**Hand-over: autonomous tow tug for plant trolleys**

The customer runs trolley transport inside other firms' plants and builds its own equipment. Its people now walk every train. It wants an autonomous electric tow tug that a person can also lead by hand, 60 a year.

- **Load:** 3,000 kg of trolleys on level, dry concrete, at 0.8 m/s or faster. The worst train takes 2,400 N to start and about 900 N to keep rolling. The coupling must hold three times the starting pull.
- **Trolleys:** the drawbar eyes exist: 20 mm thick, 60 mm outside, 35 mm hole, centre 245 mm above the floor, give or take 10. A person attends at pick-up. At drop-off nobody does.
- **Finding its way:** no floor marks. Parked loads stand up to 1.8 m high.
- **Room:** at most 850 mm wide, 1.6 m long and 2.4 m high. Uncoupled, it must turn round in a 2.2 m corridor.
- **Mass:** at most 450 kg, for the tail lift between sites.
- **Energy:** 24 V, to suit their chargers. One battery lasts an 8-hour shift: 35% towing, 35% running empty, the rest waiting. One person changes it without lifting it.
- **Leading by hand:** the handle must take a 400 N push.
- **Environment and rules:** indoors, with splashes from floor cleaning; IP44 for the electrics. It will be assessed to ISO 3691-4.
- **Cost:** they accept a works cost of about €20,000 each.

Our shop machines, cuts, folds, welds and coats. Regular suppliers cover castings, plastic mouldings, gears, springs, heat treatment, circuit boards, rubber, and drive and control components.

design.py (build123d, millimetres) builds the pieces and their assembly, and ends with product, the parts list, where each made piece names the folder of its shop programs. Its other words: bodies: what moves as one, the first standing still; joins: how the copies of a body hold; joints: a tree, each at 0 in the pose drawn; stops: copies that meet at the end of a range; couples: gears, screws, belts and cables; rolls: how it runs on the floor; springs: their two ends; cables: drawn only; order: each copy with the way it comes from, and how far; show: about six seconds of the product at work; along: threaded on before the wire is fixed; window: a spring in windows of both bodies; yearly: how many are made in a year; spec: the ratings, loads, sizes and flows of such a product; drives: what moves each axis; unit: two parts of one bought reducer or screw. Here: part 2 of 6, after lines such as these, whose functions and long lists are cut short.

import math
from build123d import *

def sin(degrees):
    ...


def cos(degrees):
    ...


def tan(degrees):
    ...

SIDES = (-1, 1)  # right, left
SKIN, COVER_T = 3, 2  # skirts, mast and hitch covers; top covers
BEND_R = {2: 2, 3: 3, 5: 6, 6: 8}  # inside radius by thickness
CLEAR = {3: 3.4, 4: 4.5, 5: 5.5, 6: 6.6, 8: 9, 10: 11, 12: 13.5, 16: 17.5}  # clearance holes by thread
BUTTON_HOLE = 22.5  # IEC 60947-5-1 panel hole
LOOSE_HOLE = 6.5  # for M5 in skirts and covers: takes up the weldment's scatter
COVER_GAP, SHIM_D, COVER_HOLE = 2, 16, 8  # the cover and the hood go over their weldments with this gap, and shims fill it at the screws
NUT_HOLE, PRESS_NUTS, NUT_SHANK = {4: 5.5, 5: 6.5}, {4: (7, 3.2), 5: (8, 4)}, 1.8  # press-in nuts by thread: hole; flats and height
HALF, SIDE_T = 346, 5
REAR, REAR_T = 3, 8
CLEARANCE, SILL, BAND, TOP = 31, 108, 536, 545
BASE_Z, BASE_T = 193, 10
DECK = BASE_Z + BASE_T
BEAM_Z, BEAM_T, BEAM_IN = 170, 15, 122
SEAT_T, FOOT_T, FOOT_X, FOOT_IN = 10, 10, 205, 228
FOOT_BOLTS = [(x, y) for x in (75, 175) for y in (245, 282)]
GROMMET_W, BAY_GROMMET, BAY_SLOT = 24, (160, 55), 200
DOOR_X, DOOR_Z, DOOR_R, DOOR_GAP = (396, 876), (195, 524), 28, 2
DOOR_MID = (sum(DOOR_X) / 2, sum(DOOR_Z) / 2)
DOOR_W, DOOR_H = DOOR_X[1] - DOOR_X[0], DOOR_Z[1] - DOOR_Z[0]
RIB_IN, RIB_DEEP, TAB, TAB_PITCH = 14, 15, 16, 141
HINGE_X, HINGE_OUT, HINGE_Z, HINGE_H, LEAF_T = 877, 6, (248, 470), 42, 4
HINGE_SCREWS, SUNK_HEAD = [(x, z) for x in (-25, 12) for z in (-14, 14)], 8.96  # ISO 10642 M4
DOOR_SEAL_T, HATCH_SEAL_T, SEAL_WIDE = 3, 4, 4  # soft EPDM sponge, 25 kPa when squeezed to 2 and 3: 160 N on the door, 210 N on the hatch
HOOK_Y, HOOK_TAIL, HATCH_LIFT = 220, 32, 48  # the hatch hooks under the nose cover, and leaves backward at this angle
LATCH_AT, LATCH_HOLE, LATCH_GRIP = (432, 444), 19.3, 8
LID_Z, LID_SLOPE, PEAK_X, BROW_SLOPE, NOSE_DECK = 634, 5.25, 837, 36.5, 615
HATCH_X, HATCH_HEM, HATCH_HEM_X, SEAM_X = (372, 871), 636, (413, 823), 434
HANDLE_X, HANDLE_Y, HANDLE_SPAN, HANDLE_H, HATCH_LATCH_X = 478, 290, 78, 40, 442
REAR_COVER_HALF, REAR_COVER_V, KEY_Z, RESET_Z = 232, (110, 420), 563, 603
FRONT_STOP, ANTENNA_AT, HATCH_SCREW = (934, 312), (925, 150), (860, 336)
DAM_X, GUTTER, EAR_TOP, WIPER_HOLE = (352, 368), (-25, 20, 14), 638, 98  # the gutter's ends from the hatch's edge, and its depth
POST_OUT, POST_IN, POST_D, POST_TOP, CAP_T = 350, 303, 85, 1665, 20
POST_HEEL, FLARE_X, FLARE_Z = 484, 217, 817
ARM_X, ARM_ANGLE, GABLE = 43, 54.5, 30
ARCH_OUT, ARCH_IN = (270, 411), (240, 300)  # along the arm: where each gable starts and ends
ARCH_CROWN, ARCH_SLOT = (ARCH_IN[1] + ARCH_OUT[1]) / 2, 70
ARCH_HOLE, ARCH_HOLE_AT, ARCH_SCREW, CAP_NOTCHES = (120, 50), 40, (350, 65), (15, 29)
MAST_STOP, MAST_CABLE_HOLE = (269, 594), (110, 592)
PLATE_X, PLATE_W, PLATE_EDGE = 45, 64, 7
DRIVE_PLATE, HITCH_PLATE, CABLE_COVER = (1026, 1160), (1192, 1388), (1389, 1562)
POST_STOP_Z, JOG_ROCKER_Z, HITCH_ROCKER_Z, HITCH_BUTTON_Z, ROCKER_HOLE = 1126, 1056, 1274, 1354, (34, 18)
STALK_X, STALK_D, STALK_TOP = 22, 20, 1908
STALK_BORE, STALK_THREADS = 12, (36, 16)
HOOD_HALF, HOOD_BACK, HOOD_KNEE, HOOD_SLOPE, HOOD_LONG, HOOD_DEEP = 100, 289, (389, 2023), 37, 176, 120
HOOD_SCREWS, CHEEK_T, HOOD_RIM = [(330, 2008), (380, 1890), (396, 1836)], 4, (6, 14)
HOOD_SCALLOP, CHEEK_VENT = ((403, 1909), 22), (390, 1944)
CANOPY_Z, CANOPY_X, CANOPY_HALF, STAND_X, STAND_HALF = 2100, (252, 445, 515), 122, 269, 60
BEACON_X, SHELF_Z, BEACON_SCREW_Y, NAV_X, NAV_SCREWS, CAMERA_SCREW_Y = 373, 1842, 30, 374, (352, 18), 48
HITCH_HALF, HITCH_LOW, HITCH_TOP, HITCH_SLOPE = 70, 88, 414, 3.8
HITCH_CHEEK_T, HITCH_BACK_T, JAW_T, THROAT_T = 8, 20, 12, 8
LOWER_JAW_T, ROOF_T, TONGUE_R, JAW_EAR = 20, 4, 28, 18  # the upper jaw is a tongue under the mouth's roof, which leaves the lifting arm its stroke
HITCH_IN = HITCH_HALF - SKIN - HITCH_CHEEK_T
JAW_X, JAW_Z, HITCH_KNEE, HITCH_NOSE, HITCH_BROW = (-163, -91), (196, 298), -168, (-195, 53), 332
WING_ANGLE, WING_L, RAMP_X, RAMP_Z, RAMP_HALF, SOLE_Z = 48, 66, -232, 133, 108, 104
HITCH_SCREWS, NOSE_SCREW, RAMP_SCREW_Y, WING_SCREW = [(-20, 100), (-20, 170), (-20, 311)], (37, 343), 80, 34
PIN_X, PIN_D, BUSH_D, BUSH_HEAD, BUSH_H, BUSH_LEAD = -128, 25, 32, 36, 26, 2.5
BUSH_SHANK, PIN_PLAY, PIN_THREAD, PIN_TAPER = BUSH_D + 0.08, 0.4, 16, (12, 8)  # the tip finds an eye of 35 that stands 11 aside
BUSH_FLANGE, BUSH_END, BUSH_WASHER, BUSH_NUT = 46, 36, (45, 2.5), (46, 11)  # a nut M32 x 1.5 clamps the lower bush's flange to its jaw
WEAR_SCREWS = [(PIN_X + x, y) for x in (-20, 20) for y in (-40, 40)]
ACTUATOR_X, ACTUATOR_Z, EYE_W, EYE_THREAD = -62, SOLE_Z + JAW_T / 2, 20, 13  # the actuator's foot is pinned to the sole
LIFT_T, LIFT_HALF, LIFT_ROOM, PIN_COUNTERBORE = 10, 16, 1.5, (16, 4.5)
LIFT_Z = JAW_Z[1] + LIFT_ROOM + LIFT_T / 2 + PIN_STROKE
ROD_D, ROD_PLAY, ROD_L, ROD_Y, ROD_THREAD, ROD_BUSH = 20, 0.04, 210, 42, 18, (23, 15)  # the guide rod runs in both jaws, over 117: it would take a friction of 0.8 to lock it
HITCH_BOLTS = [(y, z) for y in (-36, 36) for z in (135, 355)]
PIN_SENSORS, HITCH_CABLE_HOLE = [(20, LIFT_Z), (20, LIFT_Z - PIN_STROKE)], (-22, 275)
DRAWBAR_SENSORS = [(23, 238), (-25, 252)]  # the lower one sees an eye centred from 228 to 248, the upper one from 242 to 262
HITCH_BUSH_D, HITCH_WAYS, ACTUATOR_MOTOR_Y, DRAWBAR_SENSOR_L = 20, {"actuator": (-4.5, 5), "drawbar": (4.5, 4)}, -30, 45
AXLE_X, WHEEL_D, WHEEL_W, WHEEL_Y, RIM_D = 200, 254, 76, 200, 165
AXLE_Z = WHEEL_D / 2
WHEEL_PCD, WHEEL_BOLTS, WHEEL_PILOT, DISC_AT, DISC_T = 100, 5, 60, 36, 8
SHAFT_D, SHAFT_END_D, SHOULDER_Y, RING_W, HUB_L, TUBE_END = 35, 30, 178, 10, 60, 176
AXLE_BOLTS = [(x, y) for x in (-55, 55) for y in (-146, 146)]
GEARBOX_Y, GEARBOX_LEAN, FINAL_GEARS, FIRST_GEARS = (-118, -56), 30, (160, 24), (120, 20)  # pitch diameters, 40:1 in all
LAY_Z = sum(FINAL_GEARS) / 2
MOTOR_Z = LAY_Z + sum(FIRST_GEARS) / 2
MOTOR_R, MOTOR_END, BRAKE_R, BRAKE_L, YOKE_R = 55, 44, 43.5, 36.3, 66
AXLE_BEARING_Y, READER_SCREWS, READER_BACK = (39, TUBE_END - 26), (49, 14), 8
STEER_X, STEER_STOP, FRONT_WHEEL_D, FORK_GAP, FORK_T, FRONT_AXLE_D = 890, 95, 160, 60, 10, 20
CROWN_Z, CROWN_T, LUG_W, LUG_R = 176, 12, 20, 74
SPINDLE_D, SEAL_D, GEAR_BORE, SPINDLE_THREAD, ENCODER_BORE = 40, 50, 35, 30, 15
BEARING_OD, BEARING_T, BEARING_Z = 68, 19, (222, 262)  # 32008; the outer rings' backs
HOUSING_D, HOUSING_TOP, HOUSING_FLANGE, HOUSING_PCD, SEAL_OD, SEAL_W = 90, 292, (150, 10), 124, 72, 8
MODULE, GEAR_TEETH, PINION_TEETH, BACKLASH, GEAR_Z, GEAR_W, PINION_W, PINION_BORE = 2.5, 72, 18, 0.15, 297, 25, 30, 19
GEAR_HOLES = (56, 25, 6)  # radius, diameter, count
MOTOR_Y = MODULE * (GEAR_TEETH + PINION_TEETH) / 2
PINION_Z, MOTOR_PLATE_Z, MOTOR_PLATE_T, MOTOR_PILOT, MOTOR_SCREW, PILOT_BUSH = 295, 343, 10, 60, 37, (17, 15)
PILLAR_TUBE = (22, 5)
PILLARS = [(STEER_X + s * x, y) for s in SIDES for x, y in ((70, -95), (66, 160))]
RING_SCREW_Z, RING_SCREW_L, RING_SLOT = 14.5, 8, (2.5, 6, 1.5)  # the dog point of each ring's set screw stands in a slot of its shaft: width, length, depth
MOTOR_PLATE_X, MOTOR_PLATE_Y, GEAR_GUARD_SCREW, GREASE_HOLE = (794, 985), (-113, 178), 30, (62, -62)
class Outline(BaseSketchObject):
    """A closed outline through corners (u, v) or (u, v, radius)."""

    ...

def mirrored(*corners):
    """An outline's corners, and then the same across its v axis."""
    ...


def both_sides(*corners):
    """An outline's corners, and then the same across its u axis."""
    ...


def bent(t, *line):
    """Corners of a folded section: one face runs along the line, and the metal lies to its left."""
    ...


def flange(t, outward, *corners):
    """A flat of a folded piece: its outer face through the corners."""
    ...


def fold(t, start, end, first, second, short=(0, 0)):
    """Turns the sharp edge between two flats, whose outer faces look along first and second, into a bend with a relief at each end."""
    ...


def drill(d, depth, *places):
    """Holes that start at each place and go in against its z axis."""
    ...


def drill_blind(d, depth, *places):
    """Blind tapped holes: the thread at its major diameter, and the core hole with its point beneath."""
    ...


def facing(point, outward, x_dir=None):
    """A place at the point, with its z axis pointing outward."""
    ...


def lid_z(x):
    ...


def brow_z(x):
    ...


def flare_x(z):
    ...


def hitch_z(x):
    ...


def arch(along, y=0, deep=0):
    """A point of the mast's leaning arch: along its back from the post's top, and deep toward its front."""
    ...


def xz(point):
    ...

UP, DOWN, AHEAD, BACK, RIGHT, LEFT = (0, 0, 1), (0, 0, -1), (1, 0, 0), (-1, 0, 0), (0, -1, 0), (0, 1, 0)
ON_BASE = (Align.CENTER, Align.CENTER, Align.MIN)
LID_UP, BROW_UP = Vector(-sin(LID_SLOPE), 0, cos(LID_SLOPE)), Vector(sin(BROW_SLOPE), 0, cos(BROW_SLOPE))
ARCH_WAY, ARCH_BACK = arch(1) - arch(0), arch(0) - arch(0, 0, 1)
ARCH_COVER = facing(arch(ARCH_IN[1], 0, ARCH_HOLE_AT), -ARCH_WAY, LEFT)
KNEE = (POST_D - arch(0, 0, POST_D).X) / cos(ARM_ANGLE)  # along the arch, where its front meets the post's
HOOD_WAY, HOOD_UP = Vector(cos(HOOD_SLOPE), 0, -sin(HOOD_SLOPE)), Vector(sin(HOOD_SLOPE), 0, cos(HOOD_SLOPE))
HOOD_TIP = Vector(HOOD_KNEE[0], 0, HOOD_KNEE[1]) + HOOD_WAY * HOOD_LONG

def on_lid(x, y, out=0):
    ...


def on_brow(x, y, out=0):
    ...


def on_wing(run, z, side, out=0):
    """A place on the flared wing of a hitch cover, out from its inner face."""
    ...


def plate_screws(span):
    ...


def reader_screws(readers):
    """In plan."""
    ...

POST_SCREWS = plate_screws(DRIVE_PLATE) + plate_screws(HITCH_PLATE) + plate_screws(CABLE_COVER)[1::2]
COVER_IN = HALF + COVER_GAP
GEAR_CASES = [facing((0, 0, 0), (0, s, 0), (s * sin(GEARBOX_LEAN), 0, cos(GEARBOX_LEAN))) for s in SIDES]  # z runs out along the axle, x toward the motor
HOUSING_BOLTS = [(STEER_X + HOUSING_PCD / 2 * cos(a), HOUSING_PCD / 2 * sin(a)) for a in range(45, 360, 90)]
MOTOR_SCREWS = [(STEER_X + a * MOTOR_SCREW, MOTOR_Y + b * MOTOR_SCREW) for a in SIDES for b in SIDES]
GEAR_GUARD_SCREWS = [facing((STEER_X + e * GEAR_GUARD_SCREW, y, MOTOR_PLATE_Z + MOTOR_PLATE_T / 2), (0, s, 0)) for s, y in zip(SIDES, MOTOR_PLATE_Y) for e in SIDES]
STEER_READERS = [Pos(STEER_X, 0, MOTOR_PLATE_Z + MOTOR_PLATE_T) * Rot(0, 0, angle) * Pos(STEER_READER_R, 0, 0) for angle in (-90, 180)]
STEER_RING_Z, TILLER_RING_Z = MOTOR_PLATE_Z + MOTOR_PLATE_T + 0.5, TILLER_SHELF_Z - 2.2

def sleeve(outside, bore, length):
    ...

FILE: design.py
LEDGE_DOWN, LEDGE_X, LEDGE_OPENING = LATCH_GRIP - SKIN, (350, 828), (410, 800, 314)


def make_hatch_ledge():  # its lips shed water outside the side plates
    t, (start, end), lips, y = SKIN, LEDGE_X, (374, 800), COVER_IN
    drop = LEDGE_DOWN / cos(LID_SLOPE)
    with BuildPart() as ledge:
        plan = both_sides((start, y - 2), (lips[0], y - 2), (lips[0], y), (lips[1], y), (lips[1], y - 6), (end, y - 6))
        flange(t, LID_UP, *[(x, across, lid_z(x) - drop) for x, across in plan])
        for s in SIDES:
            back, front = (Vector(x, s * y, lid_z(x) - drop) for x in lips)
            hem = [front - LID_UP * (front.Z - HATCH_HEM + 20), (458, s * y, HATCH_HEM - 20), (458, s * y, EAR_TOP + 3), back - LID_UP * (back.Z - EAR_TOP - 3)]
            flange(t, (0, s, 0), back, front, *hem)
            fold(t, back, front, LID_UP, (0, s, 0))
        with BuildSketch(Plane(on_lid(sum(LEDGE_OPENING[:2]) / 2, 0, -LEDGE_DOWN))):
            RectangleRounded(LEDGE_OPENING[1] - LEDGE_OPENING[0], 2 * LEDGE_OPENING[2], 20)
        extrude(amount=-t, mode=Mode.SUBTRACT)
    return ledge.part


def make_hatch_dam():  # seal-welded between ledge and rear cover: what enters the hatch's rear joint runs off to the sides
    with BuildPart() as dam:
        Box(DAM_X[1] - DAM_X[0], 2 * (COVER_IN - 2), LEDGE_DOWN - COVER_T, align=ON_BASE)
    return dam.part


def gasket(long, wide, radius, width, t):
    with BuildPart() as seal:
        with BuildSketch():
            RectangleRounded(long, wide, radius)
            RectangleRounded(long - 2 * width, wide - 2 * width, radius - width, mode=Mode.SUBTRACT)
        extrude(amount=t)
    return seal.part


def make_hatch_seal():
    return gasket(LEDGE_OPENING[1] - LEDGE_OPENING[0] + 36, 2 * LEDGE_OPENING[2] + 36, 38, SEAL_WIDE, HATCH_SEAL_T)


def make_hatch():
    t, y, (start, end) = COVER_T, COVER_IN + COVER_T + 0.5, (HATCH_X[0] + 4, HATCH_X[1] - 1)
    relief = [(PEAK_X + 6, brow_z(PEAK_X + 6)), (PEAK_X - 5, lid_z(PEAK_X) - 6), (PEAK_X - 5, lid_z(PEAK_X - 5))]
    with BuildPart() as hatch:
        flange(t, LID_UP, *[(x, across, lid_z(x)) for x, across in both_sides((start, y), (PEAK_X - 5, y), (PEAK_X - 5, y - 2 * t), (PEAK_X, y - 2 * t))])
        flange(t, BROW_UP, *[(x, across, brow_z(x)) for x, across in both_sides((PEAK_X, y - t - 0.5), (end, y - t - 0.5))])
        for s in SIDES:
            side = [(start, lid_z(start)), (start + 6 * tan(LID_SLOPE), lid_z(start) - 6), (HATCH_HEM_X[0], HATCH_HEM), (HATCH_HEM_X[1], HATCH_HEM), (end, brow_z(end)), *relief]
            flange(t, (0, s, 0), *[(x, s * y, z) for x, z in side])
            fold(t, (start, s * y, lid_z(start)), (PEAK_X - 3, s * y, lid_z(PEAK_X - 3)), LID_UP, (0, s, 0), short=(0, 4))
        fold(t, (PEAK_X, 2 * t - y, lid_z(PEAK_X)), (PEAK_X, y - 2 * t, lid_z(PEAK_X)), LID_UP, BROW_UP)
        drill(LATCH_HOLE, t, on_lid(HATCH_LATCH_X, 0))
        drill(NUT_HOLE[5], t, *[on_brow(HATCH_SCREW[0], s * HATCH_SCREW[1]) for s in SIDES])
        drill(CLEAR[6], t, *[on_lid(HANDLE_X, s * HANDLE_Y) * Pos(e * HANDLE_SPAN / 2, 0, 0) for s in SIDES for e in SIDES])
    return hatch.part


def make_hatch_hook():
    """In front its ramp draws the hatch onto the seal; at the back its tail seats on the ledge, and keeps the front ones hooked."""
    with BuildPart() as hook:
        with BuildSketch(Plane.XZ):
            Outline((-HOOK_TAIL, -COVER_T), (2, -COVER_T), (13, -COVER_T - 11 * tan(15)), (13, -10, 2), (6 - HOOK_TAIL, -10))
        extrude(amount=SIDE_T / 2, both=True)
    return hook.part


def make_door():
    with BuildPart() as door:
        with BuildSketch():
            RectangleRounded(DOOR_W, DOOR_H, DOOR_R)
            with GridLocations(TAB_PITCH, DOOR_H - 2 * RIB_IN, 3, 2):
                Rectangle(TAB + 0.3, SKIN + 0.3, mode=Mode.SUBTRACT)
            with GridLocations(DOOR_W - 2 * RIB_IN, 0, 2, 1):
                Rectangle(SKIN + 0.3, TAB + 0.3, mode=Mode.SUBTRACT)
            with Locations((LATCH_AT[0] - DOOR_MID[0], LATCH_AT[1] - DOOR_MID[1])):
                Circle(LATCH_HOLE / 2, mode=Mode.SUBTRACT)
            with Locations(*[(HINGE_X + x - DOOR_MID[0], middle + z - DOOR_MID[1]) for middle in HINGE_Z for x, z in HINGE_SCREWS[:2]]):
                Circle(NUT_HOLE[4] / 2, mode=Mode.SUBTRACT)
        extrude(amount=-SKIN)
    return door.part


def door_rib(length, tabs):
    with BuildPart() as rib:
        with BuildSketch(Plane.XZ):
            Outline(*mirrored((length / 2, 0), (length / 2, -5), (length / 2 - 10, -RIB_DEEP)))
            with Locations((0, (SKIN - 0.5) / 2)):
                with GridLocations(TAB_PITCH, 0, tabs, 1):
                    Rectangle(TAB, SKIN - 0.5)
        extrude(amount=SKIN / 2, both=True)
    return rib.part


def make_long_door_rib():
    return door_rib(400, 3)


def make_short_door_rib():
    return door_rib(130, 1)


def make_door_seal():
    return gasket(DOOR_W - 5, DOOR_H - 5, DOOR_R - 2.5, SEAL_WIDE, DOOR_SEAL_T)


# Mast


def gable(y_start, span, outer):
    """The leaning arch's gable and crown on the right side, folded from the flat of the post; outer: the metal lies under them."""
    y_end = y_start + (span[1] - span[0]) / tan(GABLE)
    slope = ARCH_WAY * cos(GABLE) + Vector(RIGHT) * sin(GABLE)
    lift = 0 if outer else SKIN  # the inner plate's bends have their outside toward the box
    knee = (span[0] + lift * tan((90 - GABLE) / 2), y_start - lift)
    crown = (span[1] + lift, y_end - lift * tan(GABLE / 2))
    flange(SKIN, slope, arch(*knee), arch(*crown), arch(*crown, POST_D), arch(*knee, POST_D))
    flange(SKIN, ARCH_WAY, arch(*crown), arch(crown[0], 0), arch(crown[0], 0, POST_D), arch(*crown, POST_D))
    fold(SKIN, arch(*knee), arch(*knee, POST_D), RIGHT, slope)
    fold(SKIN, arch(*crown), arch(*crown, POST_D), slope, ARCH_WAY)


def post_profile(along):
    return [(POST_D, FLARE_Z), xz(arch(KNEE, 0, POST_D)), xz(arch(along, 0, POST_D)), xz(arch(along)), (ARM_X, POST_TOP), (0, POST_TOP)]


def post_outer(controls):
    with BuildPart() as plate:
        with BuildSketch(Plane.XZ.offset(POST_OUT - SKIN)):
            Outline((0, POST_HEEL), (54, POST_HEEL, 10), (106, BAND, 10), (FLARE_X, BAND), *post_profile(ARCH_OUT[0]))
            with Locations(*[(x, POST_TOP) for x in CAP_NOTCHES]):
                Rectangle(6, 16, mode=Mode.SUBTRACT)  # the cap is welded through these
            if controls:
                for low, high in (DRIVE_PLATE, HITCH_PLATE, CABLE_COVER):
                    with Locations((PLATE_X, (low + high) / 2)):
                        RectangleRounded(42, high - low - 30, 4, mode=Mode.SUBTRACT)
                with Locations(*POST_SCREWS):
                    Circle(NUT_HOLE[5] / 2, mode=Mode.SUBTRACT)
        extrude(amount=SKIN)
        gable(-POST_OUT, ARCH_OUT, outer=True)
    return plate.part


def make_post_outer_right():
    return post_outer(controls=True)


def make_post_outer_left():
    return mirror(post_outer(controls=False), about=Plane.XZ)


def make_post_inner_right():
    foot = TOP + FOOT_T
    with BuildPart() as plate:
        with BuildSketch(Plane.XZ.offset(POST_IN)):
            Outline((0, LID_Z), (SKIN, LID_Z), (SKIN, foot), (flare_x(foot), foot), *post_profile(ARCH_IN[0] + SKIN * tan((90 - GABLE) / 2)))
            with Locations(MAST_CABLE_HOLE):
                SlotOverall(ARCH_SLOT, GROMMET_W, mode=Mode.SUBTRACT)
            with Locations((PLATE_X, 1578)):
                SlotOverall(44, 4, mode=Mode.SUBTRACT)
        extrude(amount=SKIN)
        gable(-POST_IN, ARCH_IN, outer=False)
        with BuildSketch(Plane(ARCH_COVER)):
            RectangleRounded(*ARCH_HOLE, 5)  # the head's cables are threaded here
        extrude(amount=-SKIN, mode=Mode.SUBTRACT)
    return plate.part


def make_arch_cover():  # bought
    long, wide = ARCH_HOLE
    with BuildPart() as cover:
        for z, high, grow in ((0, 2, 10), (-SKIN, SKIN, -0.2), (-SKIN - 3, 3, 1)):
            with BuildSketch(Plane.XY.offset(z)):
                RectangleRounded(long + grow, wide + grow, 5 + grow / 2)
            extrude(amount=high)
        chamfer(cover.edges().group_by(Axis.Z)[0], 2.5, 0.9, reference=cover.faces().sort_by(Axis.Z)[0])
        with BuildSketch():
            RectangleRounded(long - 3, wide - 3, 3.5)
        extrude(amount=-SKIN - 3, mode=Mode.SUBTRACT)
    return cover.part


def make_post_inner_left():
    return mirror(make_post_inner_right(), about=Plane.XZ)


def make_post_back():
    inside, outside, heel = POST_IN + SKIN, POST_OUT - SKIN, REAR_COVER_HALF + 2
    with BuildPart() as strip:
        with BuildSketch(Plane.YZ):
            Outline((outside, POST_HEEL), (outside, POST_TOP - CAP_T), (inside, POST_TOP - CAP_T), (inside, LID_Z - 1), (heel, LID_Z - 1, 6), (heel, 459))
            with Locations(MAST_STOP):
                Circle(BUTTON_HOLE / 2, mode=Mode.SUBTRACT)
        extrude(amount=SKIN / 2, both=True)
    return strip.part


POST_GAP = POST_OUT - POST_IN - 2 * SKIN


def make_post_front():
    low = TOP + FOOT_T + 1.5
    with BuildPart() as strip:
        with BuildSketch(Plane.XZ):
            Outline(*bent(SKIN, (flare_x(low), low), (POST_D, FLARE_Z), xz(arch(KNEE, 0, POST_D))))
        extrude(amount=POST_GAP / 2, both=True)
    return strip.part


def make_post_cap():
    with BuildPart() as cap:
        Box(ARM_X, POST_GAP, CAP_T, align=(Align.MIN, Align.CENTER, Align.MAX))
        with Locations((STALK_X, 0)):
            Hole(STALK_D / 2)
    return cap.part


def arch_plate(start):
    """The portal between the arms' side plates: u across, v along the arch."""
    shift = SKIN * tan((90 - GABLE) / 2), SKIN * tan(GABLE / 2)
    outer = [(POST_OUT - SKIN, ARCH_OUT[0] - shift[0], SKIN + 1), (POST_OUT - (ARCH_OUT[1] - ARCH_OUT[0]) / tan(GABLE) - shift[1], ARCH_OUT[1] - SKIN, SKIN + 1)]
    inner = [(POST_IN - (ARCH_IN[1] - ARCH_IN[0]) / tan(GABLE) + shift[1], ARCH_IN[1] + SKIN), (POST_IN + SKIN, ARCH_IN[0] + shift[0])]
    with BuildPart() as plate:
        with BuildSketch():
            Outline(*mirrored(*inner, (POST_IN + SKIN, start), (POST_OUT - SKIN, start), *outer))
            if start < 0:
                with Locations((0, ARCH_CROWN)):
                    SlotOverall(ARCH_SLOT, GROMMET_W, mode=Mode.SUBTRACT)  # cable way to the head
            else:
                with Locations(*[(s * ARCH_SCREW[1], ARCH_SCREW[0]) for s in SIDES]):
                    Circle(NUT_HOLE[5] / 2, mode=Mode.SUBTRACT)
        extrude(amount=-SKIN)
    return plate.part


def make_arch_back():
    return arch_plate(0)


def make_arch_front():
    return arch_plate(KNEE)


def make_mast_foot():
    with BuildPart() as foot:
        with BuildSketch():
            Outline((SKIN, FOOT_IN), (FOOT_X, FOOT_IN, 10), (FOOT_X, POST_OUT - SKIN), (SKIN, POST_OUT - SKIN))
            with Locations(*FOOT_BOLTS):
                Circle(CLEAR[10] / 2 + 0.5, mode=Mode.SUBTRACT)
        extrude(amount=FOOT_T / 2, both=True)
    return foot.part


CHEEK_IN = HOOD_HALF - SKIN - COVER_GAP - CHEEK_T


def make_head_cheek():
    crown = ARCH_OUT[1]
    with BuildPart() as cheek:
        with BuildSketch(Plane.XZ):
            on_arch = [xz(arch(ARCH_IN[1] + 8, 0, POST_D)), xz(arch(crown, 0, POST_D)), xz(arch(crown, 0, 8))]
            Outline(*on_arch, (HOOD_BACK + 12, HOOD_KNEE[1] - 7), (HOOD_KNEE[0] - 6, HOOD_KNEE[1] - 7), (440, 1974, 10), (425, 1826, 8), (345, 1826, 8))
            with Locations(*HOOD_SCREWS):
                Circle(NUT_HOLE[5] / 2, mode=Mode.SUBTRACT)
            with Locations(Location(CHEEK_VENT, -HOOD_SLOPE)):
                with GridLocations(9, 9, 4, 4):
                    Circle(2.25, mode=Mode.SUBTRACT)
        extrude(amount=CHEEK_T / 2, both=True)
    return cheek.part


def make_beacon_shelf():
    with BuildPart() as shelf:
        Box(84, 2 * CHEEK_IN, CHEEK_T, align=ON_BASE)
        Hole(8)
        with Locations(*[(0, s * BEACON_SCREW_Y) for s in SIDES]):
            Hole(CLEAR[5] / 2)
    return shelf.part


def make_canopy_stand():
    top = CANOPY_Z - SKIN
    on_back = lambda x: (x, POST_TOP + (x - ARM_X) * tan(ARM_ANGLE) + 0.1)
    ridge = xz(arch(ARCH_OUT[1]))
    with BuildPart() as stand:
        low = on_back(STAND_X + SKIN + BEND_R[SKIN])[1]
        flange(SKIN, BACK, *both_sides((STAND_X, STAND_HALF, low), (STAND_X, STAND_HALF, top)))
        for s in SIDES:
            side = [(STAND_X, low), (STAND_X + SKIN + BEND_R[SKIN], low), on_back(ridge[0]), (ridge[0], 2030), (STAND_X + 52, top), (STAND_X, top)]
            flange(SKIN, (0, s, 0), *[(x, s * STAND_HALF, z) for x, z in side])
            fold(SKIN, (STAND_X, s * STAND_HALF, low), (STAND_X, s * STAND_HALF, top), BACK, (0, s, 0))
    return stand.part


def make_canopy():
    (back, shoulder, front), drop = CANOPY_X, 20
    with BuildPart() as canopy:
        with BuildSketch(Plane.XY.offset(CANOPY_Z)):
            Outline(*both_sides((back, CANOPY_HALF), (shoulder, CANOPY_HALF), (shoulder, CANOPY_HALF - 8), (front, 75, 8)))
        extrude(amount=-SKIN)
        for s in SIDES:
            y = s * CANOPY_HALF
            flange(SKIN, (0, s, 0), (back, y, CANOPY_Z), (shoulder, y, CANOPY_Z), (shoulder, y, CANOPY_Z - 6), (shoulder + 5, y, CANOPY_Z - drop), (back - 7, y, CANOPY_Z - drop), (back, y, CANOPY_Z - 6))
            fold(SKIN, (back, y, CANOPY_Z), (shoulder, y, CANOPY_Z), UP, (0, s, 0))
    return canopy.part


def make_hood_top():
    with BuildPart() as top:
        with BuildSketch(Plane.XZ):
            Outline(*bent(SKIN, xz(HOOD_TIP), HOOD_KNEE, (HOOD_BACK + 6, HOOD_KNEE[1])))
        extrude(amount=HOOD_HALF - SKIN, both=True)
        drill(CLEAR[5], SKIN, *[Pos(NAV_SCREWS[0], s * NAV_SCREWS[1], HOOD_KNEE[1]) for s in SIDES])
        drill(12, SKIN, Pos(NAV_X - 6, 0, HOOD_KNEE[1]))
    return top.part


def make_hood_side():
    with BuildPart() as side:
        with BuildSketch(Plane.XZ):
            notch = [(370, 1820, 6), (370, 1900, 6), (392, 1900), (415, 1915), (432, 1935, 6), (400, 1960, 4)]
            Outline((*HOOD_KNEE, 2 * SKIN), xz(HOOD_TIP), xz(HOOD_TIP - HOOD_UP * HOOD_DEEP), *notch, (380, 1956), (HOOD_BACK, HOOD_KNEE[1] - 6), (HOOD_BACK, HOOD_KNEE[1]))
            with Locations(HOOD_SCALLOP[0]):
                Circle(HOOD_SCALLOP[1], mode=Mode.SUBTRACT)
            with Locations(*HOOD_SCREWS):
                Circle(LOOSE_HOLE / 2, mode=Mode.SUBTRACT)
        extrude(amount=SKIN / 2, both=True)
    return side.part


def make_hood_face():
    with BuildPart() as face:
        with BuildSketch():
            RectangleRounded(2 * (HOOD_HALF + HOOD_RIM[0]), HOOD_DEEP + 2 * HOOD_RIM[1], 4)
            RectangleRounded(76, 44, 6, mode=Mode.SUBTRACT)
            with GridLocations(2 * CAMERA_SCREW_Y, 0, 2, 1):
                Circle(CLEAR[5] / 2, mode=Mode.SUBTRACT)
        extrude(amount=SKIN)
    return face.part


def control_plate(span, round_hole=None, rocker=None, screws=None):
    low, high = span
    with BuildPart() as plate:
        with BuildSketch(Plane.XZ):
            with Locations((PLATE_X, (low + high) / 2)):
                RectangleRounded(PLATE_W, high - low, 5)
            with Locations(*(screws or plate_screws(span))):
                Circle(CLEAR[5] / 2, mode=Mode.SUBTRACT)
            if round_hole:
                with Locations((PLATE_X, round_hole)):
                    Circle(BUTTON_HOLE / 2, mode=Mode.SUBTRACT)
                with Locations((PLATE_X, rocker[0])):
                    Rectangle(*ROCKER_HOLE, rotation=rocker[1], mode=Mode.SUBTRACT)
        extrude(amount=COVER_T)
    return plate.part


def make_drive_control_plate():
    return control_plate(DRIVE_PLATE, POST_STOP_Z, (JOG_ROCKER_Z, 0))


def make_hitch_control_plate():
    return control_plate(HITCH_PLATE, HITCH_BUTTON_Z, (HITCH_ROCKER_Z, 90))


def make_cable_cover():
    return control_plate(CABLE_COVER, screws=POST_SCREWS[-2:])


STALK_L = STALK_TOP + 14 - (POST_TOP - CAP_T)


def make_lamp_stalk():
    """Both ends are threaded M20 x 1.5."""
    with BuildPart() as stalk:
        Cylinder(STALK_D / 2, STALK_L, align=ON_BASE)
        chamfer(stalk.edges().filter_by(GeomType.CIRCLE), 1)
        Cylinder(STALK_BORE / 2, STALK_L, align=ON_BASE, mode=Mode.SUBTRACT)
    return stalk.part


# Hitch


def make_hitch_back():
    with BuildPart() as plate:
        with BuildSketch(Plane.YZ):
            Outline(*mirrored((HITCH_IN, HITCH_LOW + 4), (HITCH_IN, HITCH_TOP - 6)))
            with Locations(*HITCH_BOLTS):
                Circle(16 / 2, mode=Mode.SUBTRACT)
            with Locations(*PIN_SENSORS):
                Circle(12 / 2, mode=Mode.SUBTRACT)
            with Locations(HITCH_CABLE_HOLE):
                Circle(HITCH_BUSH_D / 2, mode=Mode.SUBTRACT)
        extrude(amount=-HITCH_BACK_T)
    return plate.part


def make_hitch_cheek():
    tip, throat = JAW_X
    under = lambda x: (x, hitch_z(x) - SKIN / cos(HITCH_SLOPE))
    with BuildPart() as cheek:
        with BuildSketch(Plane.XZ):
            Outline((REAR, HITCH_LOW + 2), under(REAR), under(tip), (tip, JAW_Z[1]), (throat, JAW_Z[1], 6), (throat, JAW_Z[0] + 3, 6), (tip, JAW_Z[0] + 3), (tip, HITCH_LOW + 2))
            with Locations(*HITCH_SCREWS):
                Circle(6 / 2, mode=Mode.SUBTRACT)
            with Locations((ACTUATOR_X, ACTUATOR_Z)):
                Circle(8, mode=Mode.SUBTRACT)  # a key reaches the actuator's pins here, and by the notch above
            with Locations((ACTUATOR_X, HITCH_TOP)):
                SlotCenterToCenter(2 * (HITCH_TOP - LIFT_Z), 16, rotation=90, mode=Mode.SUBTRACT)
        extrude(amount=HITCH_CHEEK_T / 2, both=True)
    return cheek.part


SOLE_MID, SOLE_THREAD = SOLE_Z + JAW_T / 2, 12
SOLE_SCREWS = [on_wing(WING_SCREW, SOLE_MID, s) for s in SIDES] + [facing((RAMP_X + SKIN, s * RAMP_SCREW_Y, SOLE_MID), BACK) for s in SIDES]
ACTUATOR_FOOT = facing((ACTUATOR_X, EYE_W / 2, ACTUATOR_Z), RIGHT)


def make_hitch_sole():
    root, tip = on_wing(-4, 0, 1).position, on_wing(WING_L - 2, 0, 1).position
    with BuildPart() as sole:
        with BuildSketch(Plane.XY.offset(SOLE_Z)):
            Outline(*both_sides((REAR - HITCH_BACK_T, HITCH_IN), (root.X, HITCH_IN), (root.X, root.Y), (tip.X, tip.Y), (RAMP_X + SKIN, RAMP_HALF)))
            with Locations((PIN_X, 0)):
                RectangleRounded(70, 70, 15, mode=Mode.SUBTRACT)  # dirt drops out here
            with Locations((ACTUATOR_X, HITCH_IN)):
                SlotCenterToCenter(2 * (HITCH_IN - ROD_Y), ROD_BUSH[0] + 3, rotation=90, mode=Mode.SUBTRACT)  # for the guide rod
            with Locations((ACTUATOR_X, 0)):
                Outline(*mirrored((EYE_W / 2 + 4, EYE_W / 2, 3), (30, -HITCH_IN)), mode=Mode.SUBTRACT)  # for the actuator's foot; without power, a key winds the pin up from here
        extrude(amount=JAW_T)
        drill_blind(6, SOLE_THREAD, *SOLE_SCREWS)
        drill_blind(6, EYE_THREAD, ACTUATOR_FOOT)
    return sole.part


def jaw(t, back, *mouth, screws=()):
    """mouth: its corners from the left cheek to the right. An ear behind the throat carries the guide rod's bush."""
    with BuildPart() as plate:
        with BuildSketch():
            Outline(*mouth, (back, -HITCH_IN), (back, ROD_Y - JAW_EAR), (ACTUATOR_X + JAW_EAR, ROD_Y - JAW_EAR, 12), (ACTUATOR_X + JAW_EAR, HITCH_IN))
            with Locations((PIN_X, 0)):
                Circle(BUSH_D / 2, mode=Mode.SUBTRACT)
            with Locations((ACTUATOR_X, ROD_Y)):
                Circle(ROD_BUSH[0] / 2, mode=Mode.SUBTRACT)
            for screw in screws:
                with Locations(screw):
                    Circle(6 / 2, mode=Mode.SUBTRACT)
        extrude(amount=t)
    return plate.part


def make_lower_jaw():
    return jaw(LOWER_JAW_T, JAW_X[1] + THROAT_T, *both_sides((JAW_X[0], HITCH_IN)), screws=WEAR_SCREWS)


def make_upper_jaw():
    throat = JAW_X[1]
    return jaw(JAW_T, throat + JAW_T, *both_sides((throat, HITCH_IN), (throat, TONGUE_R, 8), (PIN_X - TONGUE_R, TONGUE_R, TONGUE_R - 2)))


def make_hitch_roof():  # ties the tongue to both cheeks; the lifting arm sinks into its slot
    tip, back, half = JAW_X[0], JAW_X[1] + THROAT_T, LIFT_HALF + 3
    with BuildPart() as roof:
        with BuildSketch():
            slot = [(back, -half), (PIN_X - half, -half, 13), (PIN_X - half, half, 13), (PIN_X + 24, half, 6), (back, HITCH_IN - 8)]
            Outline((back, HITCH_IN), (tip, HITCH_IN), (tip, -HITCH_IN), (back, -HITCH_IN), *slot)
            with Locations(*WEAR_SCREWS):
                Circle(11 / 2, mode=Mode.SUBTRACT)  # the wear plate's screws and their driver pass through
        extrude(amount=ROOF_T)
    return roof.part


def make_hitch_throat():
    with BuildPart() as plate:
        with BuildSketch(Plane.YZ):
            Outline(*mirrored((HITCH_IN, JAW_Z[0]), (HITCH_IN, JAW_Z[1] - JAW_T)))
            with Locations(*DRAWBAR_SENSORS):
                Circle(12 / 2, mode=Mode.SUBTRACT)
        extrude(amount=THROAT_T)
    return plate.part


def make_upper_ramp():
    lip = HITCH_NOSE[0] + SKIN
    with BuildPart() as ramp:
        with BuildSketch(Plane.XZ):
            Outline(*bent(SKIN, (lip, NOSE_SCREW[1] + 14), (lip, HITCH_BROW - 2), (JAW_X[0] - 2.3, JAW_Z[1] + 1)))
        extrude(amount=HITCH_NOSE[1] - 4, both=True)
        drill(NUT_HOLE[5], SKIN, *[facing((lip, s * NOSE_SCREW[0], NOSE_SCREW[1]), BACK) for s in SIDES])
    return ramp.part

def make_lower_ramp():
    top = JAW_X[0] - 2.2
    rise = Vector(top - RAMP_X, 0, JAW_Z[0] - RAMP_Z)
    outward = Vector(-rise.Z, 0, rise.X).normalized()
    height = lambda x: RAMP_Z + (x - RAMP_X) * rise.Z / rise.X
    with BuildPart() as ramp:
        flange(SKIN, outward, *[(x, y, height(x)) for x, y in both_sides((RAMP_X, RAMP_HALF), (RAMP_X + 8, RAMP_HALF), (RAMP_X + 19, RAMP_HALF + 4), (top, HITCH_IN + 1))])
        flange(SKIN, BACK, *both_sides((RAMP_X, RAMP_HALF, RAMP_Z), (RAMP_X, RAMP_HALF, SOLE_Z - 4)))
        fold(SKIN, (RAMP_X, -RAMP_HALF, RAMP_Z), (RAMP_X, RAMP_HALF, RAMP_Z), outward, BACK)
        drill(CLEAR[6], SKIN, *[facing((RAMP_X, s * RAMP_SCREW_Y, SOLE_MID), BACK) for s in SIDES])
    return ramp.part


def make_hitch_cover_right():
    y, (nose, nose_half) = -HITCH_HALF, HITCH_NOSE
    under = lambda x: hitch_z(x) - SKIN - 0.6
    cheek = Vector(nose + 5 - HITCH_KNEE, HITCH_HALF - nose_half - 3, 0)
    cheek_out = Vector(-cheek.Y, cheek.X, 0).normalized()
    root, tip = on_wing(0, 0, -1).position, on_wing(WING_L + 3, 0, -1).position
    heel, toe = on_wing(WING_L + 3, 0, -1, SKIN).position, Vector(RAMP_X - 1, -RAMP_HALF - 5, 0)  # the corner facet between wing and ramp
    facet_out = Vector(0, 0, 1).cross(toe - heel).normalized()
    wing_in = Vector(-sin(WING_ANGLE), cos(WING_ANGLE), 0)
    lower, upper = JAW_Z[0] + 7, JAW_Z[1]
    with BuildPart() as cover:
        with BuildSketch(Plane.XZ.offset(HITCH_HALF - SKIN)):
            mouth = [(HITCH_KNEE, upper), (JAW_X[1], upper, 6), (JAW_X[1], lower, 6), (HITCH_KNEE, lower)]
            Outline((REAR - 3, HITCH_LOW), (REAR - 3, 154), (REAR - 9, 160), (REAR - 9, under(REAR - 9)), (HITCH_KNEE, under(HITCH_KNEE)), *mouth, (HITCH_KNEE, HITCH_LOW))
            with Locations(*HITCH_SCREWS):
                Circle(CLEAR[6] / 2, mode=Mode.SUBTRACT)
        extrude(amount=SKIN)
        end = (HITCH_KNEE + cheek.X, y + cheek.Y)
        flange(SKIN, cheek_out, (HITCH_KNEE, y, upper), (HITCH_KNEE, y, under(HITCH_KNEE)), (*end, under(end[0])), (*end, HITCH_BROW - 4))
        flange(SKIN, wing_in, (root.X, root.Y, HITCH_LOW), (root.X, root.Y, lower), (tip.X, tip.Y, 163), (tip.X, tip.Y, SOLE_Z - 5))
        fold(SKIN, (HITCH_KNEE, y, upper), (HITCH_KNEE, y, under(HITCH_KNEE)), RIGHT, cheek_out, short=(4, 2))
        fold(SKIN, (root.X, root.Y, HITCH_LOW), (root.X, root.Y, lower), LEFT, wing_in, short=(2, 4))
        flange(SKIN, facet_out, (heel.X, heel.Y, SOLE_Z - 5), (heel.X, heel.Y, RAMP_Z + 14), (toe.X, toe.Y, RAMP_Z - 3), (toe.X, toe.Y, SOLE_Z - 5))
        fold(SKIN, (heel.X, heel.Y, SOLE_Z - 5), (heel.X, heel.Y, 163), -wing_in, facet_out, short=(0, 20))
        drill(CLEAR[6], SKIN, on_wing(WING_SCREW, SOLE_MID, -1, SKIN))
    return cover.part


def make_hitch_cover_left():
    return mirror(make_hitch_cover_right(), about=Plane.XZ)


def make_hitch_lid():
    nose, half = HITCH_NOSE
    up = (-sin(HITCH_SLOPE), 0, cos(HITCH_SLOPE))
    with BuildPart() as lid:
        flange(SKIN, up, *[(x, y, hitch_z(x)) for x, y in both_sides((REAR - 1, HITCH_HALF), (HITCH_KNEE, HITCH_HALF), (nose + 8, half), (nose, half))])
        flange(SKIN, BACK, *both_sides((nose, half, hitch_z(nose)), (nose, half, HITCH_BROW)))
        fold(SKIN, (nose, -half, hitch_z(nose)), (nose, half, hitch_z(nose)), up, BACK)
        drill(LOOSE_HOLE, SKIN, *[facing((nose, s * NOSE_SCREW[0], NOSE_SCREW[1]), BACK) for s in SIDES])
    return lid.part


def make_hitch_grommet():  # bought
    with BuildPart() as grommet:
        Cylinder(HITCH_BUSH_D / 2 + 0.3, HITCH_BACK_T, align=ON_BASE)
        for x, d in HITCH_WAYS.values():
            with Locations((x, 0)):
                Hole(d / 2)
    return grommet.part


def make_wear_plate():
    with BuildPart() as plate:
        with BuildSketch():
            Outline(*both_sides((JAW_X[0] + 1, HITCH_IN - 6, 4), (JAW_X[1] - 6, HITCH_IN - 6, 4)))
            with Locations((PIN_X, 0)):
                Circle(BUSH_FLANGE / 2 + 1, mode=Mode.SUBTRACT)
            with Locations(*WEAR_SCREWS):
                Circle(CLEAR[6] / 2, mode=Mode.SUBTRACT)
        extrude(amount=SKIN)
    return plate.part


def bush_head(high):
    """The half section of what stands in the mouth, with a lead-in for the eye outside and one for the pin inside."""
    bore, head = PIN_D / 2, BUSH_HEAD / 2
    return [(head, high - BUSH_LEAD), (head - BUSH_LEAD, high), (bore + 1, high), (bore, high - 1)]


def make_pin_bush():
    """The lower one, on which the eye lies. A nut on its thread draws it into the jaw; its flange is flush with the wear plate."""
    shank, thread, bore, seat = BUSH_SHANK / 2, BUSH_D / 2, PIN_D / 2, LOWER_JAW_T - 0.5
    with BuildPart() as bush:
        with BuildSketch(Plane.XZ):
            below = [(bore, 0.5 - BUSH_END), (bore + 0.5, -BUSH_END), (thread - 1, -BUSH_END), (thread, 1 - BUSH_END), (thread, -seat), (shank, 0.5 - seat), (shank, 0)]
            Outline(*below, (BUSH_FLANGE / 2, 0), (BUSH_FLANGE / 2, SKIN), (BUSH_HEAD / 2, SKIN, 1.5), *bush_head(BUSH_H))
        revolve(axis=Axis.Z)
    return bush.part


def make_upper_pin_bush():
    shank, bore = BUSH_SHANK / 2, PIN_D / 2
    with BuildPart() as bush:
        with BuildSketch(Plane.XZ):
            Outline((bore, 0.5 - JAW_T), (bore + 0.5, -JAW_T), (shank - 0.7, -JAW_T), (shank, 0.7 - JAW_T), (shank, 0), (BUSH_HEAD / 2, 0), *bush_head(BUSH_H - JAW_T))
        revolve(axis=Axis.Z)
    return bush.part


PIN_TIP = JAW_Z[1] - BUSH_H
PIN_L = LIFT_Z - LIFT_T / 2 - PIN_TIP


def make_coupling_pin():
    r = (PIN_D - PIN_PLAY) / 2
    with BuildPart() as pin:
        with BuildSketch(Plane.XZ):
            Outline((0, 0), (PIN_TAPER[0] / 2, 0), (r, PIN_TAPER[1]), (r, PIN_L - 1), (r - 1, PIN_L), (0, PIN_L))
        revolve(axis=Axis.Z)
        drill_blind(8, PIN_THREAD, Pos(0, 0, PIN_L))
    return pin.part


def make_lifting_arm():  # the pin's screw is tightened with the pin down in both bushes
    reach, near, far = ACTUATOR_X - PIN_X, EYE_W / 2, ROD_Y + 13
    with BuildPart() as arm:
        with BuildSketch():
            head = [(26, LIFT_HALF, 6), (-LIFT_HALF, LIFT_HALF, 12), (-LIFT_HALF, -LIFT_HALF, 12), (reach - 14, -LIFT_HALF, 6)]
            Outline(*head, (reach - 14, near, 3), (reach + 22, near, 2), (reach + 22, far, 6), (reach - 14, far, 10))
            Circle(CLEAR[8] / 2, mode=Mode.SUBTRACT)
            with Locations((reach, ROD_Y)):
                Circle(CLEAR[10] / 2, mode=Mode.SUBTRACT)
        extrude(amount=LIFT_T / 2, both=True)
        drill(*PIN_COUNTERBORE, Pos(0, 0, LIFT_T / 2))
        drill_blind(6, EYE_THREAD, facing((reach, near, 0), RIGHT))
    return arm.part


def make_guide_rod():  # takes the moment of the actuator's offset off the coupling pin
    r = (ROD_D - ROD_PLAY) / 2
    with BuildPart() as rod:
        with BuildSketch(Plane.XZ):
            Outline((0, 0), (r - 0.7, 0), (r, 2), (r, ROD_L - 0.5), (r - 0.5, ROD_L), (0, ROD_L))
        revolve(axis=Axis.Z)
        drill_blind(10, ROD_THREAD, Pos(0, 0, ROD_L))
    return rod.part


def wrapped_bush(bore, outside, length):
    """Bought: a steel strip lined with bronze and PTFE, which runs dry."""
    r, R = bore / 2, outside / 2
    return turned((r + 0.2, 0), (R - 0.3, 0), (R, 0.8), (R, length - 0.8), (R - 0.3, length), (r + 0.2, length), (r, length - 0.2), (r, 0.2))


# Traction: each piece has its axis along z, measured outward from the tug's middle


def turned(*corners):
    """A bought round part, from its half section (radius, z)."""
    with BuildPart() as part:
        with BuildSketch(Plane.XZ):
            Outline(*corners)
        revolve(axis=Axis.Z)
    return part.part


def keyway(width, to):
    """A hub's keyway toward +x, right through."""
    with Locations((to / 2, 0, 0)):
        Box(to, width, 1000, mode=Mode.SUBTRACT)


def key_seat(width, length, floor, z):
    """A shaft's round-ended key seat toward +x."""
    with BuildSketch(Plane.YZ.offset(floor)) as seat:
        with Locations((0, z)):
            SlotOverall(length, width, rotation=90)
    extrude(seat.sketch, amount=width, mode=Mode.SUBTRACT)


HUB_Y = SHOULDER_Y + RING_W
FLANGE_END, HUB_FLANGE_T = WHEEL_Y + DISC_AT - HUB_Y, 14
HUB_KEY, GEAR_KEY, PINION_KEY = (8, 7, 40, 4, 3.3), (10, 8, 36, 5, 3.3), (6, 6, 20, 3.5, 2.8)  # DIN 6885: width, height, length, depth in shaft and hub
HUB_KEY_Y, GEAR_KEY_Z, PINION_KEY_Z = HUB_Y + HUB_L / 2, GEAR_Z + 2, PINION_Z + PINION_W / 2 + 1


def make_wheel_hub():
    bore, pilot = SHAFT_END_D / 2, WHEEL_PILOT / 2 - 0.1
    with BuildPart() as hub:
        with BuildSketch(Plane.XZ):
            flange_z = FLANGE_END - HUB_FLANGE_T
            Outline((bore + 0.5, 0), (26, 0), (27, 1), (27, flange_z, 2), (62, flange_z), (63, flange_z + 1), (63, FLANGE_END - 1), (62, FLANGE_END), (pilot, FLANGE_END), (pilot, HUB_L - 1), (pilot - 1, HUB_L), (bore + 0.5, HUB_L), (bore, HUB_L - 0.5), (bore, 0.5))
        revolve(axis=Axis.Z)
        keyway(HUB_KEY[0], bore + HUB_KEY[4])
        with PolarLocations(WHEEL_PCD / 2, WHEEL_BOLTS):
            Hole(12 / 2)
    return hub.part


def make_drive_tyre():
    seat, tread = RIM_D / 2, WHEEL_D / 2
    wall = [(seat, 0), (tread - 23, 0), (tread - 21, 2), (tread - 19, 0.5), (tread - 14, 1), (tread - 12, 3), (tread - 10, 1.5), (tread - 6, 3), (tread, 8, 6)]  # two rings are moulded into each side
    return turned(*wall, *[(r, WHEEL_W - z, *radius) for r, z, *radius in wall[::-1]])


def make_drive_rim():
    seat, pilot = RIM_D / 2, WHEEL_PILOT / 2
    with BuildPart() as rim:
        with BuildSketch(Plane.XZ):
            Outline((seat, 0), (seat, WHEEL_W), (seat - 8, WHEEL_W, 2), (seat - 8, DISC_AT + DISC_T, 4), (pilot, DISC_AT + DISC_T), (pilot, DISC_AT), (seat - 8, DISC_AT, 4), (seat - 8, 0, 2))
        revolve(axis=Axis.Z)
        with PolarLocations(WHEEL_PCD / 2, WHEEL_BOLTS):
            Hole(CLEAR[12] / 2)
    return rim.part


def make_transaxle_housing():
    """Bought; lies as in the tug, about the middle of the axle. Each wheel has a gear case of its own: the right one leans back, the left one forward."""
    (outer, inner), pad, wall = (-y for y in GEARBOX_Y), BEAM_Z - AXLE_Z, 6
    with BuildPart() as housing:
        Cylinder(32, 2 * TUBE_END, rotation=(90, 0, 0))
        Cylinder(42, 2 * inner, rotation=(90, 0, 0))
        for s, case in zip(SIDES, GEAR_CASES):
            with Locations((0, s * (BEAM_IN + TUBE_END) / 2, 0)):
                Cylinder(42, TUBE_END - BEAM_IN, rotation=(90, 0, 0))
            with Locations((0, s * 146, pad - 10)):
                Box(136, 44, 20)
            with Locations((40, s * (TUBE_END - 5), 0)):
                Box(40, 10, 40)
            for less, mode in ((0, Mode.ADD), (wall, Mode.SUBTRACT)):
                big, small = 90 - less, MOTOR_R + wall - less
                with BuildSketch(Plane(case).offset(inner + less)):
                    Outline(*both_sides((-big, big, big - 1), (45, big, 150 - less), (MOTOR_Z - 30, small, 100 + less), (MOTOR_Z + small, small, small - 1)))
                extrude(amount=outer - inner - 2 * less, mode=mode)
            drill(72, TUBE_END - AXLE_BEARING_Y[1], case * Pos(0, 0, TUBE_END))
            drill(72, inner + wall - AXLE_BEARING_Y[0], case * Pos(0, 0, inner + wall))
            drill(17.1, outer - inner, case * Pos(LAY_Z, 0, outer))
            drill(26, wall, case * Pos(MOTOR_Z, 0, inner + wall))
        Cylinder(25, 2 * TUBE_END, rotation=(90, 0, 0), mode=Mode.SUBTRACT)
        drill(CLEAR[12], 20, *[facing((x, y, pad - 20), DOWN) for x, y in AXLE_BOLTS])
        drill(3, 10, *[facing((READER_SCREWS[0], s * TUBE_END, e * READER_SCREWS[1]), (0, s, 0)) for s in SIDES for e in SIDES])
    return housing.part


SHAFT_THREAD = (HUB_Y + HUB_L - 2, HUB_Y + HUB_L + 29)


def make_half_shaft():
    start = AXLE_BEARING_Y[0]
    with BuildPart() as shaft:
        with BuildSketch(Plane.XZ):
            Outline((0, start), (SHAFT_D / 2, start), (SHAFT_D / 2, SHOULDER_Y), (SHAFT_END_D / 2, SHOULDER_Y), (SHAFT_END_D / 2, SHAFT_THREAD[0] - 1), (SHAFT_END_D / 2 - 1, SHAFT_THREAD[0]), (10, SHAFT_THREAD[0]), (10, SHAFT_THREAD[1]), (0, SHAFT_THREAD[1]))
        revolve(axis=Axis.Z)
        key_seat(HUB_KEY[0], HUB_KEY[2], SHAFT_END_D / 2 - HUB_KEY[3], HUB_KEY_Y)
    return shaft.part


def make_final_gear():
    r = FINAL_GEARS[0] / 2 - 0.2
    return turned((SHAFT_D / 2, 90), (30, 90), (30, 96), (r - 10, 96), (r - 10, 90), (r, 90), (r, 110), (r - 10, 110), (r - 10, 104), (30, 104), (30, 110), (SHAFT_D / 2, 110))


def make_layshaft():
    small, large = FINAL_GEARS[1] / 2 - 0.2, FIRST_GEARS[0] / 2 - 0.2
    return turned((0, 57), (8.5, 57), (8.5, 62.2), (16, 62.2), (16, 66), (large, 66), (large, 84), (small, 84), (small, 111.8), (8.5, 111.8), (8.5, 117), (0, 117))


def make_traction_motor_case():
    near = GEARBOX_Y[1]
    return turned((13, near), (MOTOR_R, near), (MOTOR_R, MOTOR_END), (13, MOTOR_END), (13, MOTOR_END - 3), (20, MOTOR_END - 3), (20, MOTOR_END - 15), (MOTOR_R - 5, MOTOR_END - 10), (MOTOR_R - 5, near + 10), (20, near + 15), (20, near + 3), (13, near + 3))


def make_traction_stator():
    return turned((30, -30), (MOTOR_R - 5, -30), (MOTOR_R - 5, 18), (45, 18), (45, 27), (33, 27), (33, 18), (30, 18))


def make_traction_rotor():
    pinion, end = FIRST_GEARS[1] / 2 - 0.2, MOTOR_END + BRAKE_L + 10
    return turned((0, -84), (pinion, -84), (pinion, -64), (8.5, -64), (8.5, -40.8), (12, -40.8), (12, -30), (29.4, -30), (29.4, 18), (12, 18), (12, MOTOR_END - 15.2), (8.5, MOTOR_END - 15.2), (8.5, MOTOR_END), (7, MOTOR_END), (7, end), (0, end))


def make_brake_body():
    """A Bowden cable on top pulls its release yoke."""
    with BuildPart() as body:
        add(turned((36, 0), (BRAKE_R, 0), (BRAKE_R, BRAKE_L), (16, BRAKE_L), (16, 6.4), (36, 6.4)))
        with Locations((BRAKE_R - 2, 0, BRAKE_L - 8)):
            Box(YOKE_R - BRAKE_R + 2, 20, 16, align=(Align.MIN, Align.CENTER, Align.CENTER))
    return body.part


def make_brake_disc():
    return turned((7, 0.2), (34, 0.2), (34, 6.2), (12, 6.2), (12, 18), (7, 18))


def make_motor_encoder():
    return turned((7.5, 0), (29, 0), (29, 16, 2), (0, 16), (0, 12), (7.5, 12))


def encoder_ring(outside, bore, hub):
    """A magnetic ring with a set screw in its hub."""
    with BuildPart() as ring:
        with BuildSketch(Plane.XZ):
            Outline((bore / 2, 0), (outside / 2, 0), (outside / 2, RING_W), (hub / 2, RING_W), (hub / 2, 18.8), (bore / 2, 18.8))
        revolve(axis=Axis.Z)
        drill(4, hub / 2, facing((hub / 2, 0, RING_SCREW_Z), AHEAD))
    return ring.part


def make_encoder_reader():
    with BuildPart() as reader:
        with BuildSketch():
            with Locations((READER_BACK, 0)):
                Rectangle(24, 35, align=(Align.MAX, Align.CENTER))
            with GridLocations(0, 2 * READER_SCREWS[1], 1, 2):
                SlotCenterToCenter(3, CLEAR[3], mode=Mode.SUBTRACT)  # sets the 1 mm air gap
        extrude(amount=10)
    return reader.part


# Steering


FRONT_AXLE_Z = FRONT_WHEEL_D / 2
FORK_OUT = FORK_GAP / 2 + FORK_T
GEAR_HUB_Z = BEARING_Z[1] + BEARING_T
GEAR_TOP = GEAR_Z + GEAR_W
MOTOR_PLATE_TOP = MOTOR_PLATE_Z + MOTOR_PLATE_T
SPINDLE_TOP, SPINDLE_THREAD_TOP = MOTOR_PLATE_TOP + 22, GEAR_TOP + 12


def make_fork_crown():
    with BuildPart() as crown:
        with BuildSketch():
            Circle(52)
            with Locations((-LUG_R / 2, 0)):
                RectangleRounded(LUG_R, LUG_W, 2)
            Circle(30.4 / 2, mode=Mode.SUBTRACT)
        extrude(amount=CROWN_T)
    return crown.part


def make_fork_leg():
    with BuildPart() as leg:
        with BuildSketch(Plane.XZ):
            Outline(*mirrored((24, -24, 20), (30, CROWN_Z - FRONT_AXLE_Z)))
            Circle(FRONT_AXLE_D / 2 + 0.2, mode=Mode.SUBTRACT)
        extrude(amount=FORK_T / 2, both=True)
    return leg.part


def make_steering_spindle():
    """z is the height above the floor."""
    seal, seat, gear, thread, stub = (d / 2 for d in (SEAL_D, SPINDLE_D, GEAR_BORE - 0.04, SPINDLE_THREAD, ENCODER_BORE - 0.04))
    shoulder, nut = BEARING_Z[0] - BEARING_T, SPINDLE_THREAD_TOP
    with BuildPart() as spindle:
        with BuildSketch(Plane.XZ):
            Outline(
                (0, CROWN_Z + 3), (14, CROWN_Z + 3), (15, CROWN_Z + 4), (15, CROWN_Z + CROWN_T), (seal, CROWN_Z + CROWN_T), (seal, shoulder - 1), (seal - 1, shoulder),
                (seat, shoulder), (seat, GEAR_HUB_Z - 2.5), (seat - 1, GEAR_HUB_Z - 1.5), (gear, GEAR_HUB_Z - 1.5), (gear, GEAR_TOP - 4.5), (gear - 0.5, GEAR_TOP - 4),
                (thread, GEAR_TOP - 4), (thread, nut - 1), (thread - 1, nut), (stub, nut), (stub, SPINDLE_TOP - 0.5), (stub - 0.5, SPINDLE_TOP), (0, SPINDLE_TOP),
            )
        revolve(axis=Axis.Z)
        key_seat(GEAR_KEY[0], GEAR_KEY[2], GEAR_BORE / 2 - GEAR_KEY[3], GEAR_KEY_Z)
        key_seat(*RING_SLOT[:2], ENCODER_BORE / 2 - RING_SLOT[2], STEER_RING_Z + RING_SCREW_Z)
    return spindle.part


def make_steering_housing():
    """z is the height above the floor."""
    wall, (flange_d, flange_t), seal, seat = HOUSING_D / 2, HOUSING_FLANGE, SEAL_OD / 2, (BEARING_OD - 0.04) / 2  # P7
    low, high = BASE_Z + SEAL_W, HOUSING_TOP - SEAL_W
    with BuildPart() as housing:
        with BuildSketch(Plane.XZ):
            outside = [(wall - 1, BASE_Z), (wall, BASE_Z + 1), (wall, DECK), (flange_d / 2, DECK), (flange_d / 2, DECK + flange_t - 1), (flange_d / 2 - 1, DECK + flange_t), (wall, DECK + flange_t, 2), (wall, HOUSING_TOP - 1), (wall - 1, HOUSING_TOP)]
            upper = [(seal + 0.5, HOUSING_TOP), (seal, HOUSING_TOP - 0.5), (seal, high), (seat + 0.5, high), (seat, high - 0.5), (seat, BEARING_Z[1]), (seat - 4, BEARING_Z[1])]
            lower = [(seat - 4, BEARING_Z[0]), (seat, BEARING_Z[0]), (seat, low + 0.5), (seat + 0.5, low), (seal, low), (seal, BASE_Z + 0.5), (seal + 0.5, BASE_Z)]
            Outline(*outside, *upper, *lower)
        revolve(axis=Axis.Z)
        drill(CLEAR[10], flange_t, *[Pos(x - STEER_X, y, DECK + flange_t) for x, y in HOUSING_BOLTS])
    return housing.part


def make_bearing_cup():
    return turned((28.3, 0), (BEARING_OD / 2, 0, 1), (BEARING_OD / 2, 14.5), (31.9, 14.5))


def make_bearing_cone():  # the inner ring with its rollers and cage as one
    return turned((SPINDLE_D / 2, 0), (24, 0), (24, 2.5), (28.85, 2.5), (32, 15.2), (27, 16), (27, BEARING_T), (SPINDLE_D / 2, BEARING_T, 1))


def lip_seal(shaft, outside):
    return turned((shaft / 2, 0), (outside / 2, 0), (outside / 2, SEAL_W), (outside / 2 - 2, SEAL_W), (outside / 2 - 2, 2), (shaft / 2 + 3, 2), (shaft / 2 + 3, 6), (shaft / 2, 6))


def teeth(count):
    """An involute spur gear's outline, 20 degrees, with a tooth on +x."""
    pitch = MODULE * count / 2
    base, root, tip = pitch * cos(20), pitch - 1.25 * MODULE, pitch + MODULE
    involute = lambda r: math.tan(math.acos(base / r)) - math.acos(base / r)
    half = lambda r: (math.pi * MODULE / 2 - BACKLASH) / (2 * pitch) + involute(pitch) - involute(r)
    start, edges = max(base, root + 0.4 * MODULE), []
    for k in range(count):
        at = lambda r, a: (r * math.cos(2 * math.pi * k / count + a), r * math.sin(2 * math.pi * k / count + a))
        foot, middle = half(start) + 0.2 * MODULE / root, (start + tip) / 2 - 0.3
        for s in SIDES:
            edges.append(Edge.make_three_point_arc(*[at(r, s * half(r)) for r in (start, middle, tip)]))
            edges.append(Edge.make_three_point_arc(at(start, s * half(start)), at(root + 0.35 * (start - root), s * (half(start) + 0.05 * MODULE / root)), at(root, s * foot)))
        edges.append(Edge.make_three_point_arc(at(tip, -half(tip)), at(tip, 0), at(tip, half(tip))))
        edges.append(Edge.make_three_point_arc(at(root, foot), at(root, math.pi / count), at(root, 2 * math.pi / count - foot)))
    return Face(Wire(edges))


def make_steering_gear():
    """z = 0 is the underside of the teeth."""
    hub = GEAR_Z - GEAR_HUB_Z
    with BuildPart() as gear:
        extrude(teeth(GEAR_TEETH), amount=GEAR_W, dir=UP)
        with BuildSketch(Plane.XZ):
            Outline((0, 0), (SEAL_D / 2, 0), (SEAL_D / 2, 1 - hub), (SEAL_D / 2 - 1, -hub), (0, -hub))
        revolve(axis=Axis.Z)
        with BuildSketch(Plane.XZ):
            bore = GEAR_BORE / 2
            Outline((0, -hub), (bore + 0.5, -hub), (bore, 0.5 - hub), (bore, GEAR_W - 0.5), (bore + 0.5, GEAR_W), (0, GEAR_W))
        revolve(axis=Axis.Z, mode=Mode.SUBTRACT)
        keyway(GEAR_KEY[0], GEAR_BORE / 2 + GEAR_KEY[4])
        with PolarLocations(GEAR_HOLES[0], GEAR_HOLES[2], 30):
            Hole(GEAR_HOLES[1] / 2)
    return gear.part


def make_steering_pinion():
    with BuildPart() as pinion:
        extrude(teeth(PINION_TEETH), amount=PINION_W, dir=UP)
        with BuildSketch(Plane.XZ):
            bore = PINION_BORE / 2
            Outline((0, 0), (bore + 0.5, 0), (bore, 0.5), (bore, PINION_W - 0.5), (bore + 0.5, PINION_W), (0, PINION_W))
        revolve(axis=Axis.Z, mode=Mode.SUBTRACT)
        keyway(PINION_KEY[0], PINION_BORE / 2 + PINION_KEY[4])
    return pinion.part


def make_motor_pillar():
    return sleeve(PILLAR_TUBE[0], PILLAR_TUBE[0] - 2 * PILLAR_TUBE[1], MOTOR_PLATE_Z - DECK)


def make_motor_plate():
    """A bush centres it on the spindle, and the motor's pilot lies in it: the two bores fix the gears' distance."""
    (back, front), (right, left) = MOTOR_PLATE_X, MOTOR_PLATE_Y
    with BuildPart() as plate:
        with BuildSketch():
            Outline((back, right, 4), (front, right, 4), (front, left, 4), (back, left, 4))
            with Locations((STEER_X + GREASE_HOLE[0], GREASE_HOLE[1])):
                Circle(9 / 2, mode=Mode.SUBTRACT)  # the teeth are greased through here
            with Locations((STEER_X, 0)):
                Circle(PILOT_BUSH[0] / 2, mode=Mode.SUBTRACT)
            with Locations((STEER_X, MOTOR_Y)):
                Circle(MOTOR_PILOT / 2, mode=Mode.SUBTRACT)
            with Locations(*PILLARS):
                Circle(CLEAR[10] / 2 + 0.5, mode=Mode.SUBTRACT)
            with Locations(*MOTOR_SCREWS):
                Circle(8 / 2, mode=Mode.SUBTRACT)
            with Locations(*reader_screws(STEER_READERS)):
                Circle(3 / 2, mode=Mode.SUBTRACT)
        extrude(amount=MOTOR_PLATE_T)
        drill_blind(5, 10, *[Pos(0, 0, -MOTOR_PLATE_Z) * place for place in GEAR_GUARD_SCREWS])
    return plate.part
